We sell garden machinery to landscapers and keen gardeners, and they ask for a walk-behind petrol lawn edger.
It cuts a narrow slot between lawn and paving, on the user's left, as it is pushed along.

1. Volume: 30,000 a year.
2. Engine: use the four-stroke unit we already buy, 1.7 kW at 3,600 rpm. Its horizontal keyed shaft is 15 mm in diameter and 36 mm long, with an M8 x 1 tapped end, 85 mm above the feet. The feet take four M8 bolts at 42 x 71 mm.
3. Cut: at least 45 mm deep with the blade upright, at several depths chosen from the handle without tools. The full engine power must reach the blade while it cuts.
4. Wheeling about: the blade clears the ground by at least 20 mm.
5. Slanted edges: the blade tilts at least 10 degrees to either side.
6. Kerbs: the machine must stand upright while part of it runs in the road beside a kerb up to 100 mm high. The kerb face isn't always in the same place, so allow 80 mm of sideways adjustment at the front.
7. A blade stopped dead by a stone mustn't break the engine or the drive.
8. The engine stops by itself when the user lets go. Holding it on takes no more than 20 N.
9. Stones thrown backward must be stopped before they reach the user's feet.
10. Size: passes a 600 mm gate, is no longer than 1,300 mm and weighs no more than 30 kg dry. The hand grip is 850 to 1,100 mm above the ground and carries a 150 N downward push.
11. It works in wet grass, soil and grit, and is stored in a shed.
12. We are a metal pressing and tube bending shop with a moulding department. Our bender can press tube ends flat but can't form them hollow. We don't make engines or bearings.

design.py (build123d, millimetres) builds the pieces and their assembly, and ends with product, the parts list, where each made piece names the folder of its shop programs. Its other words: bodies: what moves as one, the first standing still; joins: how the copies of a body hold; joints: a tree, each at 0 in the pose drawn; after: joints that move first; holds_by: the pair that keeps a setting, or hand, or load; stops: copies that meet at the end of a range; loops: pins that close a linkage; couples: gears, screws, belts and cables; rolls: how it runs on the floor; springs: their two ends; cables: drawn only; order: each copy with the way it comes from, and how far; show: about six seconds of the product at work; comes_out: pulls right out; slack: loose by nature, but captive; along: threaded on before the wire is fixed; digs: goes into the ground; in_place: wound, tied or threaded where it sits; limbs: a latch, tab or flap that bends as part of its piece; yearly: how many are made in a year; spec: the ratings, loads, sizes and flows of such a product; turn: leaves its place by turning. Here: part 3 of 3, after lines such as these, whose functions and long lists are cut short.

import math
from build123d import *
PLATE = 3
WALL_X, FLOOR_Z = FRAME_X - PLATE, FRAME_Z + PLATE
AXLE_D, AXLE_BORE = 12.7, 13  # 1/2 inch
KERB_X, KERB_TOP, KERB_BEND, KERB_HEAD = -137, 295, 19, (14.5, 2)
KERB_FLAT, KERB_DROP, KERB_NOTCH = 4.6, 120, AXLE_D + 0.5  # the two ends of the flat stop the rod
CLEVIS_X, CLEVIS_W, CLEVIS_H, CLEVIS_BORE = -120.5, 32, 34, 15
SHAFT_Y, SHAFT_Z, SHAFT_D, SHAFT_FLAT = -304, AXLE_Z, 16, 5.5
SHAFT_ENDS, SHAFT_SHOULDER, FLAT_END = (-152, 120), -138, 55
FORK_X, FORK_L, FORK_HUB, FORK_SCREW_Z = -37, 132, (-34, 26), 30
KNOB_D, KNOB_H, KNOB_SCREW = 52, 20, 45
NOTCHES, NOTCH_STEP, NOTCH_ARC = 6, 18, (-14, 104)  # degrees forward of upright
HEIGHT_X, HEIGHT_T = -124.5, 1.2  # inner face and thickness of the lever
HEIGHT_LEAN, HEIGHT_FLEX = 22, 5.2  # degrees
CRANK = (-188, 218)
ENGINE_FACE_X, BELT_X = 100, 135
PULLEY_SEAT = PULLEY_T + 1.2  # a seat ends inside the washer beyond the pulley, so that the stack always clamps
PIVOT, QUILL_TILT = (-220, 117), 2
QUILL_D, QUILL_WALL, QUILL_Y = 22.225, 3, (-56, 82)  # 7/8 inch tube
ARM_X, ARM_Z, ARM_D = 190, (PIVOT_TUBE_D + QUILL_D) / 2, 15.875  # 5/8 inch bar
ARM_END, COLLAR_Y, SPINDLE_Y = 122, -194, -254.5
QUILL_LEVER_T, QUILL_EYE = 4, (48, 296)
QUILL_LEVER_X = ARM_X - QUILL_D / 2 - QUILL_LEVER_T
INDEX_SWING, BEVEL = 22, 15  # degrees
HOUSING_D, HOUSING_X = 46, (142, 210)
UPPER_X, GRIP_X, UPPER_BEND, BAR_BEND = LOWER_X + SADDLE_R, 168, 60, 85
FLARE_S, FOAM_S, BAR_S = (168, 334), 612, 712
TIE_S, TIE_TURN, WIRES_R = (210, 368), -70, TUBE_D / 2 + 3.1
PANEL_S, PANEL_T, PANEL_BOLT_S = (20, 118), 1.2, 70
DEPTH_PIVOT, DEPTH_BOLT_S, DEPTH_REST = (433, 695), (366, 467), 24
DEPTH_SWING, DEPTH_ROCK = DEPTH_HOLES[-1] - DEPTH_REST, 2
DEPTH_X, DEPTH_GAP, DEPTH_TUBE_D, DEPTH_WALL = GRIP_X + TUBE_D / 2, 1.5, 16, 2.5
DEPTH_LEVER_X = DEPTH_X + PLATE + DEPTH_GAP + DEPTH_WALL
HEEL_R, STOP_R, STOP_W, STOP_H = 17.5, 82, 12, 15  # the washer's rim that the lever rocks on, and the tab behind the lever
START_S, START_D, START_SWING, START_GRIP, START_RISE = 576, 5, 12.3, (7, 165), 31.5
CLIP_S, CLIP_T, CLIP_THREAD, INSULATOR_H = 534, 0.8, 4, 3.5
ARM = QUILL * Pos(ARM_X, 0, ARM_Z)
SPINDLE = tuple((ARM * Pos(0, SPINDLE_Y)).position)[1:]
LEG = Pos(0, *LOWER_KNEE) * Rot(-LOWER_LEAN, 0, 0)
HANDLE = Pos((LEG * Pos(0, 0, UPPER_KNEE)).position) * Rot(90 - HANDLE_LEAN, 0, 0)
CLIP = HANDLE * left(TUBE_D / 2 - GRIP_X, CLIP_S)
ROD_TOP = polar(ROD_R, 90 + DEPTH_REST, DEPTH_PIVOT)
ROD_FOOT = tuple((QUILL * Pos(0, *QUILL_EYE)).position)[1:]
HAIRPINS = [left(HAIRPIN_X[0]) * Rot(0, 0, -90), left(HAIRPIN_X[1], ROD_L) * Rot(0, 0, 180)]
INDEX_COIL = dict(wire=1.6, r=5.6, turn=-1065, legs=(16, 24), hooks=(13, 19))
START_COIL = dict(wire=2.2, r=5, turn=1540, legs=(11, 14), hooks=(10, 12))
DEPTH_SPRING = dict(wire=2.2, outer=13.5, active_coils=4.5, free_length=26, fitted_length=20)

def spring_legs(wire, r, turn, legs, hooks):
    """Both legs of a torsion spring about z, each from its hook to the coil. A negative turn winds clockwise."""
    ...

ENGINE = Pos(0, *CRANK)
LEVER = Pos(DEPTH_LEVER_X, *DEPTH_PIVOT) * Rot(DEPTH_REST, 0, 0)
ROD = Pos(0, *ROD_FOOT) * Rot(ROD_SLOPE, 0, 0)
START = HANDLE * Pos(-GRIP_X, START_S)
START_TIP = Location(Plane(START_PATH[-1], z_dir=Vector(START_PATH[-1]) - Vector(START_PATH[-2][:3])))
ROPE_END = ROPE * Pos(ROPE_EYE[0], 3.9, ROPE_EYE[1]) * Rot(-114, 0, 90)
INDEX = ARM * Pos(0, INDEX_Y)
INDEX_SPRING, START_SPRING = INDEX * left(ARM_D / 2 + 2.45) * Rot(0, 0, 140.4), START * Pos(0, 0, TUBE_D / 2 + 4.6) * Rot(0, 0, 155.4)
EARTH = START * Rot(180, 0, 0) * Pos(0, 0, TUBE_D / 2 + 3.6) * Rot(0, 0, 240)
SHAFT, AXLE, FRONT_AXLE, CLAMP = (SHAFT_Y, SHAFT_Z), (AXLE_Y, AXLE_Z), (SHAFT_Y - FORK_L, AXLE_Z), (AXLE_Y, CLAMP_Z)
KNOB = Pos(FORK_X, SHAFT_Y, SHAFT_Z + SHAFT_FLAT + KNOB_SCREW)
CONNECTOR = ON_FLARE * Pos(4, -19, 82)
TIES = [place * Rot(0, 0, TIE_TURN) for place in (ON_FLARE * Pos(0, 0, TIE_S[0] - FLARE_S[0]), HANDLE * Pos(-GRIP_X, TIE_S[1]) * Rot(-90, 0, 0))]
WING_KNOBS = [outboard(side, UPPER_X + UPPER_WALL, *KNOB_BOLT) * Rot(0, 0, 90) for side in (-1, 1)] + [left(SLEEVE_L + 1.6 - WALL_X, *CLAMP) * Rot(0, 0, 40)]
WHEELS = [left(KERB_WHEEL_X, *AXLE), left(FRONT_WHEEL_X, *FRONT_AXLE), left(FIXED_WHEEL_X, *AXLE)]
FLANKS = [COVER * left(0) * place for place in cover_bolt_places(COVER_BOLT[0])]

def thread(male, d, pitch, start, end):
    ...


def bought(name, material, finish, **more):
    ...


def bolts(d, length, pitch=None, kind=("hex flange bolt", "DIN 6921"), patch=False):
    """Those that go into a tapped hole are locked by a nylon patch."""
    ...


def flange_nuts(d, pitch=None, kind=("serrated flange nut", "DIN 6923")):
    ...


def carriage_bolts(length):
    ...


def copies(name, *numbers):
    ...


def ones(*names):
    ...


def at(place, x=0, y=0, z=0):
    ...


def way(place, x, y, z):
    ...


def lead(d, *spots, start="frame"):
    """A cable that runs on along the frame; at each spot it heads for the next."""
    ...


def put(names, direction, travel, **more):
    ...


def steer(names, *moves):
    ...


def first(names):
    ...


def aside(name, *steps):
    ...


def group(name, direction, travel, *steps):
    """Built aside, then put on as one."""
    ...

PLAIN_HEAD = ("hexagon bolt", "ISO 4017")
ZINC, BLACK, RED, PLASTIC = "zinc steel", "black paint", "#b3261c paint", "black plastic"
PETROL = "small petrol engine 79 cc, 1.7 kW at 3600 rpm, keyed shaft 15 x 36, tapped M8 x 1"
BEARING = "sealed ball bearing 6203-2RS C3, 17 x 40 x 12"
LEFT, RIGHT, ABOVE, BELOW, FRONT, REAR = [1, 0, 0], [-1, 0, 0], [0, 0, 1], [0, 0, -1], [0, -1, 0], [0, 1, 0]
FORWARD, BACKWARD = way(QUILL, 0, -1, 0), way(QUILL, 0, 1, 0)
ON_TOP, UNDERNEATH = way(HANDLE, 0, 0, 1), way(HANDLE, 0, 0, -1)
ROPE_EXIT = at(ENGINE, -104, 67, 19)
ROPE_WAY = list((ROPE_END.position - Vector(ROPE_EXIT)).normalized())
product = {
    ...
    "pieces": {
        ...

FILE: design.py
        "Engine shroud": bought(PETROL, "pressed steel", BLACK, grams=1500), "Recoil starter": bought(PETROL, "pressed steel", RED, grams=450),
        "Air cleaner": bought(PETROL, "PP", PLASTIC, grams=200), "Silencer shield": bought(PETROL, "pressed steel", "dark grey paint", grams=250),
        "Fuel tank": bought(PETROL, "steel", RED, grams=600), "Fuel cap": bought(PETROL, "PA6", PLASTIC, grams=40), "Dipstick": bought(PETROL, "PA6", PLASTIC, grams=15),
        "Crankshaft": bought(PETROL, "forged steel", "steel", grams=150, threads=[thread(False, 8, 1, [0, 0, BELT_X + PULLEY_SEAT - 24], [0, 0, BELT_X + PULLEY_SEAT])]),
        "Starter grip": bought("recoil starter grip", "PP", PLASTIC, grams=25),
        "Belt": bought("cogged V-belt XPZ 787, 9.7 x 8", "rubber", "black rubber", grams=50, flexible=True),

        **dict.fromkeys(("Bearing outer ring", "Bearing inner ring"), bought(BEARING, "bearing steel 100Cr6", "steel", grams=32)),
        "Foam grip": bought("foam grip tube for 22 mm bar, 32 x 470", "foam", "black rubber", grams=25, flexible=True),
        "Start grip": bought("vinyl end cap 5 x 165", "soft PVC", PLASTIC, grams=4, flexible=True),
        "Receptacle": bought("insulated crimp receptacle 6.3 x 0.8, 0.5-1.5 mm2", "brass, tinned", PLASTIC, grams=1),
        "Earth terminal": bought("bare crimp ring terminal M5, 0.5-1.5 mm2", "copper, tinned", "tin", grams=0.6),
        "Cable tie": bought("cable tie 3.6 x 140, nylon, 180 N", "pa66", PLASTIC, grams=0.7, flexible=True),
        "Connector": bought("two-pin cable connector, 6.3 mm blades", "pa66", "white plastic", grams=6),
        "Hairpin": bought("R-clip 1.6 mm, for 6 to 8 mm pin, DIN11024, zinc-plated", "spring steel", ZINC, grams=1.3, flexible=True),
        "Push nut": bought("push nut for 16 mm shaft", "spring steel", ZINC, grams=2), "Axle push nut": bought("push nut for 1/2 inch shaft", "spring steel", ZINC, grams=1.5),
        "Start push nut": bought("push nut for 5 mm shaft", "spring steel", ZINC, grams=0.2),
        **dict.fromkeys(("Tab bolt", "Bracket bolt", "Notch bolt", "Ear bolt"), bolts(8, 16)),
        "Floor bolt": bolts(8, 25), "Strap bolt": bolts(8, 30), "Deflector bolt": bolts(5, 16),
        "Engine bolt": bolts(8, 20, patch=True), "Pulley bolt": bolts(8, 20, 1, patch=True), "Kerb bolt": bolts(8, 16, patch=True),
        "Guide bolt": bolts(6, 16, patch=True), "Cover bolt": bolts(5, 10, patch=True), "Clip screw": bolts(CLIP_THREAD, 10, kind=("pan head screw", "ISO 7045"), patch=True),

        "Shield bolt": bolts(8, 70, kind=PLAIN_HEAD, patch=True), "Lateral screw": bolts(8, KNOB_SCREW, kind=PLAIN_HEAD, patch=True),
        **dict.fromkeys(("Foot nut", "Tab nut", "Bracket nut", "Notch nut", "Axle nut", "Guard nut", "Ear nut"), flange_nuts(8)),
        "Shoulder nut": flange_nuts(10), "Shaft nut": flange_nuts(10, 1.25), "Blade nut": flange_nuts(12, 1.25, ("all-metal flange lock nut", "DIN 6927")),
        "Knob bolt": carriage_bolts(50), "Guard bolt": carriage_bolts(16),
        "Axle washer": bought("large washer M8 x 24, ISO 7093", "steel", ZINC), "Pulley washer": bought("heavy washer M8, 21 x 4, DIN 7349", "steel", ZINC),
        **dict.fromkeys(("Spacing washer", "Seat washer"), bought("small washer M14 x 24, ISO 7092", "steel", ZINC)),
        "Blade washer": bought("large washer M12 x 37, ISO 7093", "steel", ZINC), "Lever washer": bought("penny washer M8, 35 x 1.5", "steel", ZINC),
        "Shoulder washer": bought("hardened washer M10 x 20, ISO 7089, 300 HV", "hardened steel", ZINC),
        **{name: {"bought": size} for size, names in {
            "ISO4017 M8x80": ["Axle bolt"], "ISO4017 M8x40": ["Lever bolt"], "ISO4017 M6x35": ["Depth bolt"], "ISO7380 M8x35": ["Plate screw"],
            "ISO4035 M5": ["Earth nut"], "NYLON M4": ["Clip washer"], "CLINCH M5": ["Cover nut"], "ISO4032 M6": ["Guide nut"],
            # lock nuts: on pivots, on rubber, and where a bolt crosses a tube and is only run up snug
            "ISO10511 M12x1.25": ["Spindle nut"], "ISO7040 M8": ["Index nut", "Lever nut", "Knob nut", "Plate nut"],
            "ISO7040 M6": ["Depth nut", "Stud nut", "Guide lock nut"], "ISO7040 M5": ["Start nut", "Deflector nut"],
            "ISO7089 M5": ["Start washer"], "ISO7089 M8": ["Knob washer", "Index washer"], "ISO7089 M12": ["Spindle washer"],
        }.items() for name in names},
    },

    "bodies": {
        "frame": ["Frame-1"],
        "crank": ones("Crankshaft", "Pulley spacer", "Pulley half-1", "Pulley half-2", "Seat washer-1", "Pulley washer", "Pulley bolt"),
        "quill": ones("Pivot tube", "Quill tube", "Quill lever", "Front plate", "Quadrant", "Deflector") + copies("Deflector bolt", 1, 2, 3) + copies("Deflector nut", 1, 2, 3),
        "arm": ones("Arm rod", "Spring collar", "Bearing housing", "Guard plate", "Blade guard", "Guard lip", "Belt guide", "Guide bolt", "Pulley cover")
        + copies("Guard bolt", 1, 2, 3) + copies("Guard nut", 1, 2, 3) + copies("Bearing outer ring", 1, 2) + copies("Cover bolt", 1, 2) + copies("Cover nut", 1, 2),
        "index": ones("Index lever", "Index nut") + copies("Index washer", 1, 2, 3),
        "spindle": ones("Spindle", "Pulley half-3", "Pulley half-4", "Seat washer-2", "Spindle nut", "Blade sleeve", "Blade washer", "Blade", "Blade nut")
        + [c for name in ("Bearing inner ring", "Spacing washer", "Spindle washer") for c in copies(name, 1, 2)],
        "depth pivot": ["Lever washer-1"],
        "depth lever": ones("Depth lever", "Depth grip", "Stud", "Stud nut", "Lever bolt", "Lever nut"),
        "rod": ones("Control rod", "Hairpin-1", "Hairpin-2"),
        "belt": ["Belt-1"],
        "starter grip": ["Starter grip-1"],
        "start lever": ones("Start lever", "Start grip", "Start push nut", "Start washer", "Earth nut", "Earth terminal", "Start nut"),
        "cross shaft": ones("Cross shaft", "Push nut", "Lever driver", "Height lever", "Pawl strip", "Pawl", "Lever tip", "Lever cup", "Shaft nut"),
        "wheel arm": ones("Wheel arm", "Axle sleeve", "Axle washer-2", "Axle washer-3", "Axle bolt", "Axle nut"),
        "lateral knob": ones("Lateral screw", "Lateral knob"),
        "kerb rod": ones("Kerb rod", "Axle push nut", "Axle washer-1", "Kerb bolt"),
        "kerb knob": ones("Wing knob-3", "Knob nut-3"),
        **{name: [f"Wheel hub-{k}", f"Tyre-{k}"] for k, name in enumerate(("kerb wheel", "front wheel", "fixed wheel"), 1)},
    },
    "joins": [
        # MIG welds in a jig
        *[[*ones(a, b), "weld"] for a, b in (("Pivot tube", "Quill lever"), ("Quill tube", "Quill lever"), ("Quill tube", "Front plate"), ("Quill tube", "Quadrant"),
                                             ("Arm rod", "Bearing housing"), ("Arm rod", "Spring collar"), ("Bearing housing", "Guard plate"),
                                             ("Blade guard", "Guard lip"), ("Notch plate", "Notch rim"), ("Upper handle", "Handle saddle-1"), ("Upper handle", "Handle saddle-2"))],
        *[[f"Tyre-{k}", f"Wheel hub-{k}", "overmould"] for k in (1, 2, 3)], [*ones("Lateral knob", "Lateral screw"), "overmould"],
        *[[f"Knob nut-{k}", f"Wing knob-{k}", "press"] for k in (1, 2, 3)], *[[f"Cover nut-{k}", "Belt guide-1", "press"] for k in (1, 2)],
        *[[f"Bearing inner ring-{k}", "Spindle-1", "press"] for k in (1, 2)], *[[*ones("Pawl", held), "stake"] for held in ("Height lever", "Pawl strip")],
        # the push nuts bite with their teeth, the soft grips are stretched on, and the receptacle latches on its spade
        *[[*ones(a, b), "press"] for a, b in (("Push nut", "Cross shaft"), ("Axle push nut", "Kerb rod"), ("Lever tip", "Height lever"), ("Depth grip", "Depth lever"),
                                              ("Start push nut", "Start lever"), ("Start grip", "Start lever"), ("Foam grip", "Upper handle"), ("Receptacle", "Ground clip"))],
        *[[f"Cable tie-{k}", "Upper handle-1", "tie"] for k in (1, 2)],
    ],
    "joints": [
        # anticlockwise seen from the pulley: the blade cuts downward at the front and throws toward the deflector
        {"name": "crank", "type": "hinge", "on": "frame", "moves": "crank", "at": [BELT_X, *CRANK], "axis": LEFT},
        {"name": "depth", "type": "hinge", "on": "frame", "moves": "depth pivot", "at": [DEPTH_X, *DEPTH_PIVOT], "axis": LEFT,
         "range": [0, DEPTH_SWING], "after": {"depth latch": DEPTH_ROCK}, "holds_by": ones("Stud", "Depth plate")},
        # the lever rocks on the rim of its washer, and the rod's ends follow in the play of their holes
        {"name": "depth latch", "type": "hinge", "on": "depth pivot", "moves": "depth lever", "at": at(LEVER, -DEPTH_WALL, 0, -HEEL_R), "axis": way(LEVER, 0, 1, 0),
         "range": [0, DEPTH_ROCK], "holds_by": "hand"},
        {"name": "rod", "type": "ball", "on": "depth lever", "moves": "rod", "at": [DEPTH_LEVER_X, *ROD_TOP], "axis": LEFT,
         "range": {"tilt": [-2, 2], "lean": [-2, 2], "turn": [-35.5, 0]}},
        {"name": "belt", "type": "hinge", "on": "frame", "moves": "belt", "at": [BELT_X, *CRANK], "axis": LEFT, "range": [0, 18.1], "after": {"depth latch": DEPTH_ROCK}},
        {"name": "quill", "type": "hinge", "on": "frame", "moves": "quill", "at": [ARM_X, *PIVOT], "axis": LEFT, "range": [0, 21.7], "after": {"depth latch": DEPTH_ROCK}},
        {"name": "arm", "type": "turn-slide", "on": "quill", "moves": "arm", "at": at(ARM), "axis": BACKWARD,
         "range": {"slide": [0, 32], "turn": [-BEVEL, BEVEL]}, "after": {"index": -INDEX_SWING}, "holds_by": ones("Index lever", "Quadrant")},
        {"name": "index", "type": "hinge", "on": "arm", "moves": "index", "at": at(INDEX), "axis": LEFT, "range": [-INDEX_SWING, 0], "holds_by": "hand"},
        {"name": "spindle", "type": "hinge", "on": "arm", "moves": "spindle", "at": [sum(HOUSING_X) / 2, *SPINDLE], "axis": LEFT},
        # the grip also pulls out by a metre of rope, which the starter winds in again
        {"name": "starter grip", "type": "ball", "on": "frame", "moves": "starter grip", "at": at(ROPE_END), "axis": way(ROPE_END, 0, 0, 1), "slack": True},
        {"name": "start", "type": "hinge", "on": "frame", "moves": "start lever", "at": at(START), "axis": ON_TOP, "range": [0, START_SWING], "holds_by": "hand"},
        {"name": "height", "type": "hinge", "on": "frame", "moves": "cross shaft", "at": [0, *SHAFT], "axis": LEFT, "range": [0, NOTCH_STEP * (NOTCHES - 1)],
         "after": {"height lever": HEIGHT_FLEX}, "holds_by": ones("Pawl", "Notch rim")},
        {"name": "track", "type": "slide", "on": "cross shaft", "moves": "wheel arm", "at": [FORK_X, *SHAFT], "axis": LEFT,
         "range": [-WALL_X - FORK_X - FORK_HUB[0], FLAT_END - FORK_X - FORK_HUB[1]],
         "after": {"lateral knob": 360}, "holds_by": ones("Lateral screw", "Cross shaft")},
        {"name": "lateral knob", "type": "screw", "on": "wheel arm", "moves": "lateral knob", "at": at(KNOB), "axis": ABOVE, "pitch": 1.25,
         "range": [0, 360 * 20], "comes_out": True},
        {"name": "kerb", "type": "slide", "on": "frame", "moves": "kerb rod", "at": [KERB_X, *CLAMP], "axis": BELOW, "range": [0, KERB_DROP],
         "after": {"kerb knob": 360}, "holds_by": ones("Clevis", "Kerb rod")},
        {"name": "kerb knob", "type": "screw", "on": "frame", "moves": "kerb knob", "at": at(WING_KNOBS[2]), "axis": LEFT, "pitch": 1.25,
         "range": [0, 360 * 10], "comes_out": True},
        *[{"name": name, "type": "hinge", "on": on, "moves": name, "at": at(place), "axis": LEFT}
          for name, on, place in zip(("kerb wheel", "front wheel", "fixed wheel"), ("kerb rod", "wheel arm", "frame"), WHEELS)],
    ],
    "limbs": [{"name": "height lever", "of": "Height lever-1", "box": [[-20, 17, -8], [20, 140, 25]], "at": [HEIGHT_X - HEIGHT_T / 2, SHAFT_Y, SHAFT_Z + 17],
               "axis": FRONT, "range": [0, HEIGHT_FLEX], "with": ones("Lever tip", "Pawl", "Pawl strip")}],
    "stops": [{"joint": "start", "at": 0, "between": ones("Start lever", "Ground clip")}, {"joint": "start", "at": START_SWING, "between": ones("Start grip", "Foam grip")},
              {"joint": "depth", "at": 0, "between": ones("Depth lever", "Depth plate")},
              *[{"joint": "kerb", "at": end, "between": ones("Kerb rod", "Kerb bracket")} for end in (0, KERB_DROP)]],
    "loops": [{"between": ["rod", "quill"], "type": "ball", "at": [QUILL_LEVER_X + QUILL_LEVER_T / 2, *ROD_FOOT]},
              {"between": ["belt", "spindle"], "type": "ball", "at": [ARM_X, *SPINDLE]}],
    "couples": [{"follows": "spindle", "drive": "crank", "between": ["Pulley half-3", "Pulley half-1"], "belt": "Belt-1"}],
    "rolls": {"along": FRONT, "wheels": [["kerb wheel", "Tyre-1"], ["front wheel", "Tyre-2"], ["fixed wheel", "Tyre-3"]]},
    "springs": [
        {"copy": "Arm spring-1", "from": ["quill", at(ARM, y=QUILL_Y[0] - PLATE)], "to": ["arm", at(ARM, y=COLLAR_Y)]},
        {"copy": "Depth spring-1", "from": ["frame", [DEPTH_X, *DEPTH_PIVOT]], "to": ["depth lever", [DEPTH_X - DEPTH_SPRING["fitted_length"], *DEPTH_PIVOT]]},
        *[{"copy": copy, "from": [fixed, at(place, *spring_legs(**coil)[0][0])], "to": [moving, at(place, *spring_legs(**coil)[1][0])]}
          for copy, place, coil, fixed, moving in (("Index spring-1", INDEX_SPRING, INDEX_COIL, "arm", "index"),
                                                   ("Start spring-1", START_SPRING, START_COIL, "frame", "start lever"))],
    ],
    "cables": [
        {"d": 3.5, "finish": "white nylon", "through": [["frame", ROPE_EXIT, ROPE_WAY], ["starter grip", at(ROPE_END), ROPE_WAY]]},  # starter rope
        # the stop wire goes to the clip; the earth wire is clamped to the start lever itself, so no current crosses its pivot
        lead(3, at(CLIP, -30, 0, INSULATOR_H + CLIP_T / 2), at(CLIP, -60, 10, 9), at(TIES[1], WIRES_R - 0.5, 1.5), at(CONNECTOR, 2, 0, 25)),
        lead(3, at(EARTH, -12, 0, 1.7), at(START, 17, -40, -17), at(CLIP, -60, -2, 7), at(TIES[1], WIRES_R - 0.5, -1.5), at(CONNECTOR, -2, 0, 25), start="start lever"),
        # both in one sleeve, clear of the silencer, to the ignition coil and the crankcase under the shroud
        lead(6, at(CONNECTOR, z=-19), at(TIES[0], WIRES_R), at(HANDLE, -UPPER_X + 18, 150, 4), at(HANDLE, -UPPER_X + 34, PANEL_BOLT_S, 2),
             at(HANDLE, -UPPER_X + 28, 16, 2), [-86, 98, 416], [-38, 50, 375], [-5, 22, 334], at(ENGINE, -15, 200, 20), at(ENGINE, -25, 130, -5), at(ENGINE, -30, 66, -10)),
    ],
    "order": [
        first("Frame"),
        put("Kerb bracket", RIGHT, 40), put("Bracket bolt-1, Bracket bolt-2", RIGHT, 45), put("Bracket nut-1, Bracket nut-2", LEFT, 20),
        *group("notch plate", RIGHT, 20, first("Notch plate"), put("Notch rim", RIGHT, 10)), put("Notch bolt", RIGHT, 30),
        *group("kerb rod", RIGHT, 70, first("Clevis"), put("Knob bolt-3", RIGHT, 70), steer("Kerb rod", [(CLEVIS_BORE - AXLE_D) / 2, 0, 0], [0, 0, -200]),
               put("Axle push nut", RIGHT, 60), *group("kerb wheel", RIGHT, 60, first("Wheel hub-1"), put("Tyre-1", RIGHT, 60)),
               put("Axle washer-1", RIGHT, 10), put("Kerb bolt", RIGHT, 25)),
        put("Knob sleeve", LEFT, 60), put("Knob washer", LEFT, 40),
        *group("kerb knob", LEFT, 40, first("Wing knob-3"), put("Knob nut-3", LEFT, 20)),
        *group("fixed wheel", LEFT, 30, first("Wheel bolt"), *group("rear wheel", RIGHT, 90, first("Wheel hub-3"), put("Tyre-3", RIGHT, 60)),
               put("Wheel spacer", RIGHT, 40), put("Shoulder washer-1", RIGHT, 30)),
        put("Shoulder nut-1", RIGHT, 25),
        put("Engine pad-1, Engine pad-2", ABOVE, 20), put("Strap", BELOW, 80),
        *group("engine", ABOVE, 220,
               first("Engine block, Engine shroud, Recoil starter, Air cleaner, Silencer shield, Fuel tank, Fuel cap, Dipstick, Crankshaft"), put("Engine bracket", BELOW, 30),
               put("Engine bolt-1, Engine bolt-2, Engine bolt-3, Engine bolt-4", BELOW, 30)),
        put("Floor bolt-1, Floor bolt-2, Strap bolt-1, Strap bolt-2", BELOW, 40), steer("Foot nut-1, Foot nut-2", [0, 0, 18], [0, 150, 0]),
        steer("Foot nut-3, Foot nut-4", [0, 0, 18], [0, -100, 0]),
        steer("Tab bolt", [-18, 0, 0], [0, -160, 0]), put("Tab nut", LEFT, 15),
        *group("wheel arm", FRONT, 80, first("Wheel arm"), put("Axle washer-2", LEFT, 10), put("Axle sleeve", LEFT, 10),
               *group("front wheel", LEFT, 60, first("Wheel hub-2"), put("Tyre-2", LEFT, 60)), put("Axle washer-3", LEFT, 10), put("Axle bolt", LEFT, 100),
               put("Axle nut", RIGHT, 20)),
        put("Cross shaft", LEFT, 290), put("Notch nut", LEFT, 20), put("Lever driver", RIGHT, 45),
        *group("height lever", RIGHT, 40, first("Height lever"), put("Pawl strip", RIGHT, 10), put("Pawl", LEFT, 15),
               put("Lever tip", [-math.sin(math.radians(HEIGHT_LEAN)), 0, math.cos(math.radians(HEIGHT_LEAN))], 30)),
        put("Lever cup", RIGHT, 30), put("Shaft nut", RIGHT, 20), put("Push nut", LEFT, 15),  # last, to take up the end play
        *group("lateral knob", ABOVE, 40, first("Lateral screw"), put("Lateral knob", ABOVE, 30)),
        put("Pulley spacer", LEFT, 45), put("Pulley half-1", LEFT, 20), put("Pulley half-2", LEFT, 15), put("Seat washer-1", LEFT, 15), put("Pulley washer", LEFT, 15), put("Pulley bolt", LEFT, 25),
        put("Shield sleeve-1, Shield sleeve-2", LEFT, 60), put("Belt shield", LEFT, 60), put("Shield bolt-1, Shield bolt-2", LEFT, 80),
        aside("quill",
               *group("quill support", FORWARD, 20, first("Quill lever"), put("Pivot tube", RIGHT, 100), put("Quill tube", LEFT, 20), put("Front plate", FORWARD, 20),
                      put("Quadrant", BACKWARD, 20)),
               put("Deflector", BELOW, 30), put("Deflector bolt-1, Deflector bolt-2, Deflector bolt-3", BACKWARD, 20),
               put("Deflector nut-1, Deflector nut-2, Deflector nut-3", FORWARD, 15),
               *group("blade arm", FORWARD, 200,
                      first("Bearing housing"), put("Guard plate", LEFT, 20), put("Arm rod", BACKWARD, 30), put("Spring collar", BACKWARD, 330),
                      put("Bearing outer ring-2, Bearing inner ring-2", LEFT, 20), put("Spindle", RIGHT, 120), put("Bearing outer ring-1, Bearing inner ring-1", RIGHT, 45),
                      *group("guard", LEFT, 50, first("Blade guard"), put("Guard lip", LEFT, 10)),
                      put("Guard bolt-1, Guard bolt-2, Guard bolt-3", LEFT, 50), put("Guard nut-1, Guard nut-2, Guard nut-3", RIGHT, 15),
                      put("Spindle washer-2", LEFT, 40), put("Blade sleeve", LEFT, 40), put("Blade washer", LEFT, 30), steer("Blade", [17.2, 0, 0], [0, -150, -100]),
                      put("Blade nut", LEFT, 25),
                      *group("belt guide", RIGHT, 70, first("Belt guide"), *[put(f"Cover nut-{k}", way(p, 0, 0, -1), 10) for k, p in enumerate(FLANKS, 1)]),
                      put("Guide bolt", RIGHT, 25), put("Spacing washer-2", RIGHT, 30), put("Spacing washer-1", RIGHT, 30),
                      put("Pulley half-4", RIGHT, 30),
                      put("Arm spring", BACKWARD, 330)),
               put("Index washer-2", LEFT, 10), put("Index spring", LEFT, 30), put("Index washer-3", LEFT, 10),
               put("Index lever", LEFT, 50, turn={"at": at(INDEX), "axis": LEFT, "angle": -2 * INDEX_SWING}), put("Index washer-1", RIGHT, 20), put("Index nut", RIGHT, 20)),
        steer("@quill", [0, 0, 25], [0, -300, 0]), put("Shoulder washer-2", ABOVE, 60), put("Pivot bolt", LEFT, 130), put("Shoulder nut-2", RIGHT, 20),
        {"put": ["Belt-1"], "in_place": "wound"}, put("Pulley half-3", RIGHT, 25), put("Seat washer-2", RIGHT, 25), put("Spindle washer-1", RIGHT, 20),
        put("Spindle nut", RIGHT, 20), put("Pulley cover", RIGHT, 55), *[put(f"Cover bolt-{k}", way(p, 0, 0, 1), 15) for k, p in enumerate(FLANKS, 1)],
        put("Lower handle", REAR, 100), put("Ear bolt-1, Ear bolt-2", RIGHT, 20), put("Ear bolt-3, Ear bolt-4", LEFT, 20), put("Ear nut-1, Ear nut-2", LEFT, 15),
        put("Ear nut-3, Ear nut-4", RIGHT, 15),
        *group("upper handle", way(LEG, 0, 0, 1), 130, first("Upper handle"), put("Handle saddle-1", LEFT, 20), put("Handle saddle-2", RIGHT, 20),
               {"put": ["Foam grip-1"], "along": "Upper handle-1"},
               put("Name plate", ON_TOP, 40), put("Plate screw-1", RIGHT, 45), put("Plate screw-2", LEFT, 45), put("Plate nut-1", LEFT, 20), put("Plate nut-2", RIGHT, 20),
               put("Depth plate", LEFT, 20), put("Depth bolt-1, Depth bolt-2", LEFT, 45), put("Depth nut-1, Depth nut-2", RIGHT, 20), put("Lever washer", LEFT, 10),
               *group("depth lever", LEFT, 20, first("Depth lever"), put("Depth grip", way(LEVER, 0, 0, 1), 115), put("Stud", RIGHT, 20), put("Stud nut", LEFT, 20)),
               put("Lever bolt", LEFT, 50), put("Depth spring", RIGHT, 40), put("Lever nut", RIGHT, 25),
               put("Insulator", LEFT, 15), put("Ground clip", LEFT, 15), put("Clip washer", LEFT, 10), put("Clip screw", LEFT, 20),
               put("Receptacle", way(HANDLE, 0, -1, 0), 12),
               *group("start lever", ON_TOP, 60, first("Start lever"), put("Start grip", way(START * START_TIP, 0, 0, 1), 175), put("Start spring", UNDERNEATH, 65),
                      put("Start push nut", UNDERNEATH, 40)),
               put("Start washer", UNDERNEATH, 15), put("Earth nut", UNDERNEATH, 15), put("Earth terminal", UNDERNEATH, 15), put("Start nut", UNDERNEATH, 15),
               *group("rope guide", RIGHT, 45, first("Rope guide"), put("Guide nut", LEFT, 45)), put("Guide lock nut", LEFT, 20)),
        put("Knob bolt-1", LEFT, 70), put("Knob bolt-2", RIGHT, 70),
        *[step for k, side in ((1, RIGHT), (2, LEFT)) for step in group(f"wing knob {k}", side, 40, first(f"Wing knob-{k}"), put(f"Knob nut-{k}", side, 20))],
        put("Control rod", LEFT, 40), *[put(f"Hairpin-{k}", way(ROD * place, -1, 0, 0), 25) for k, place in enumerate(HAIRPINS, 1)],

        put("Starter grip", way(HANDLE, 0, 1, 0), 20), put("Connector", ON_TOP, 20), {"put": copies("Cable tie", 1, 2), "in_place": "tied"},
    ],
    "show": [{"move": {"start": START_SWING}, "seconds": 0.6}, {"move": {"crank": 720}, "seconds": 1, "steady": True},
             {"move": {"depth latch": DEPTH_ROCK, "crank": 1080}, "seconds": 0.4, "steady": True},
             {"move": {"depth": DEPTH_SWING, "depth latch": DEPTH_ROCK, "crank": 2160}, "seconds": 1.4, "steady": True},
             {"move": {"depth latch": 0, "crank": 2520}, "seconds": 0.4, "steady": True},
             {"move": {"roll": 400, "crank": 4320}, "seconds": 2.2, "steady": True}],
    "digs": ["Blade-1"],
    "spec": {
        "size": [1180, 485, 1000], "grams": 26000,
        "work": [{"drive": "crank", "by": "motor", "out": "spindle", "travel": 360, "newtons": 4000, "rated": 4500},
                 {"drive": "depth", "by": "hand", "out": "quill", "travel": 21.5}],
        "loads": [{"joint": "spindle", "newton_metres": 4.5}, {"on": "Upper handle-1", "newtons": 150, "way": BELOW, "at": at(HANDLE, 0, BAR_S)}],
    },
}
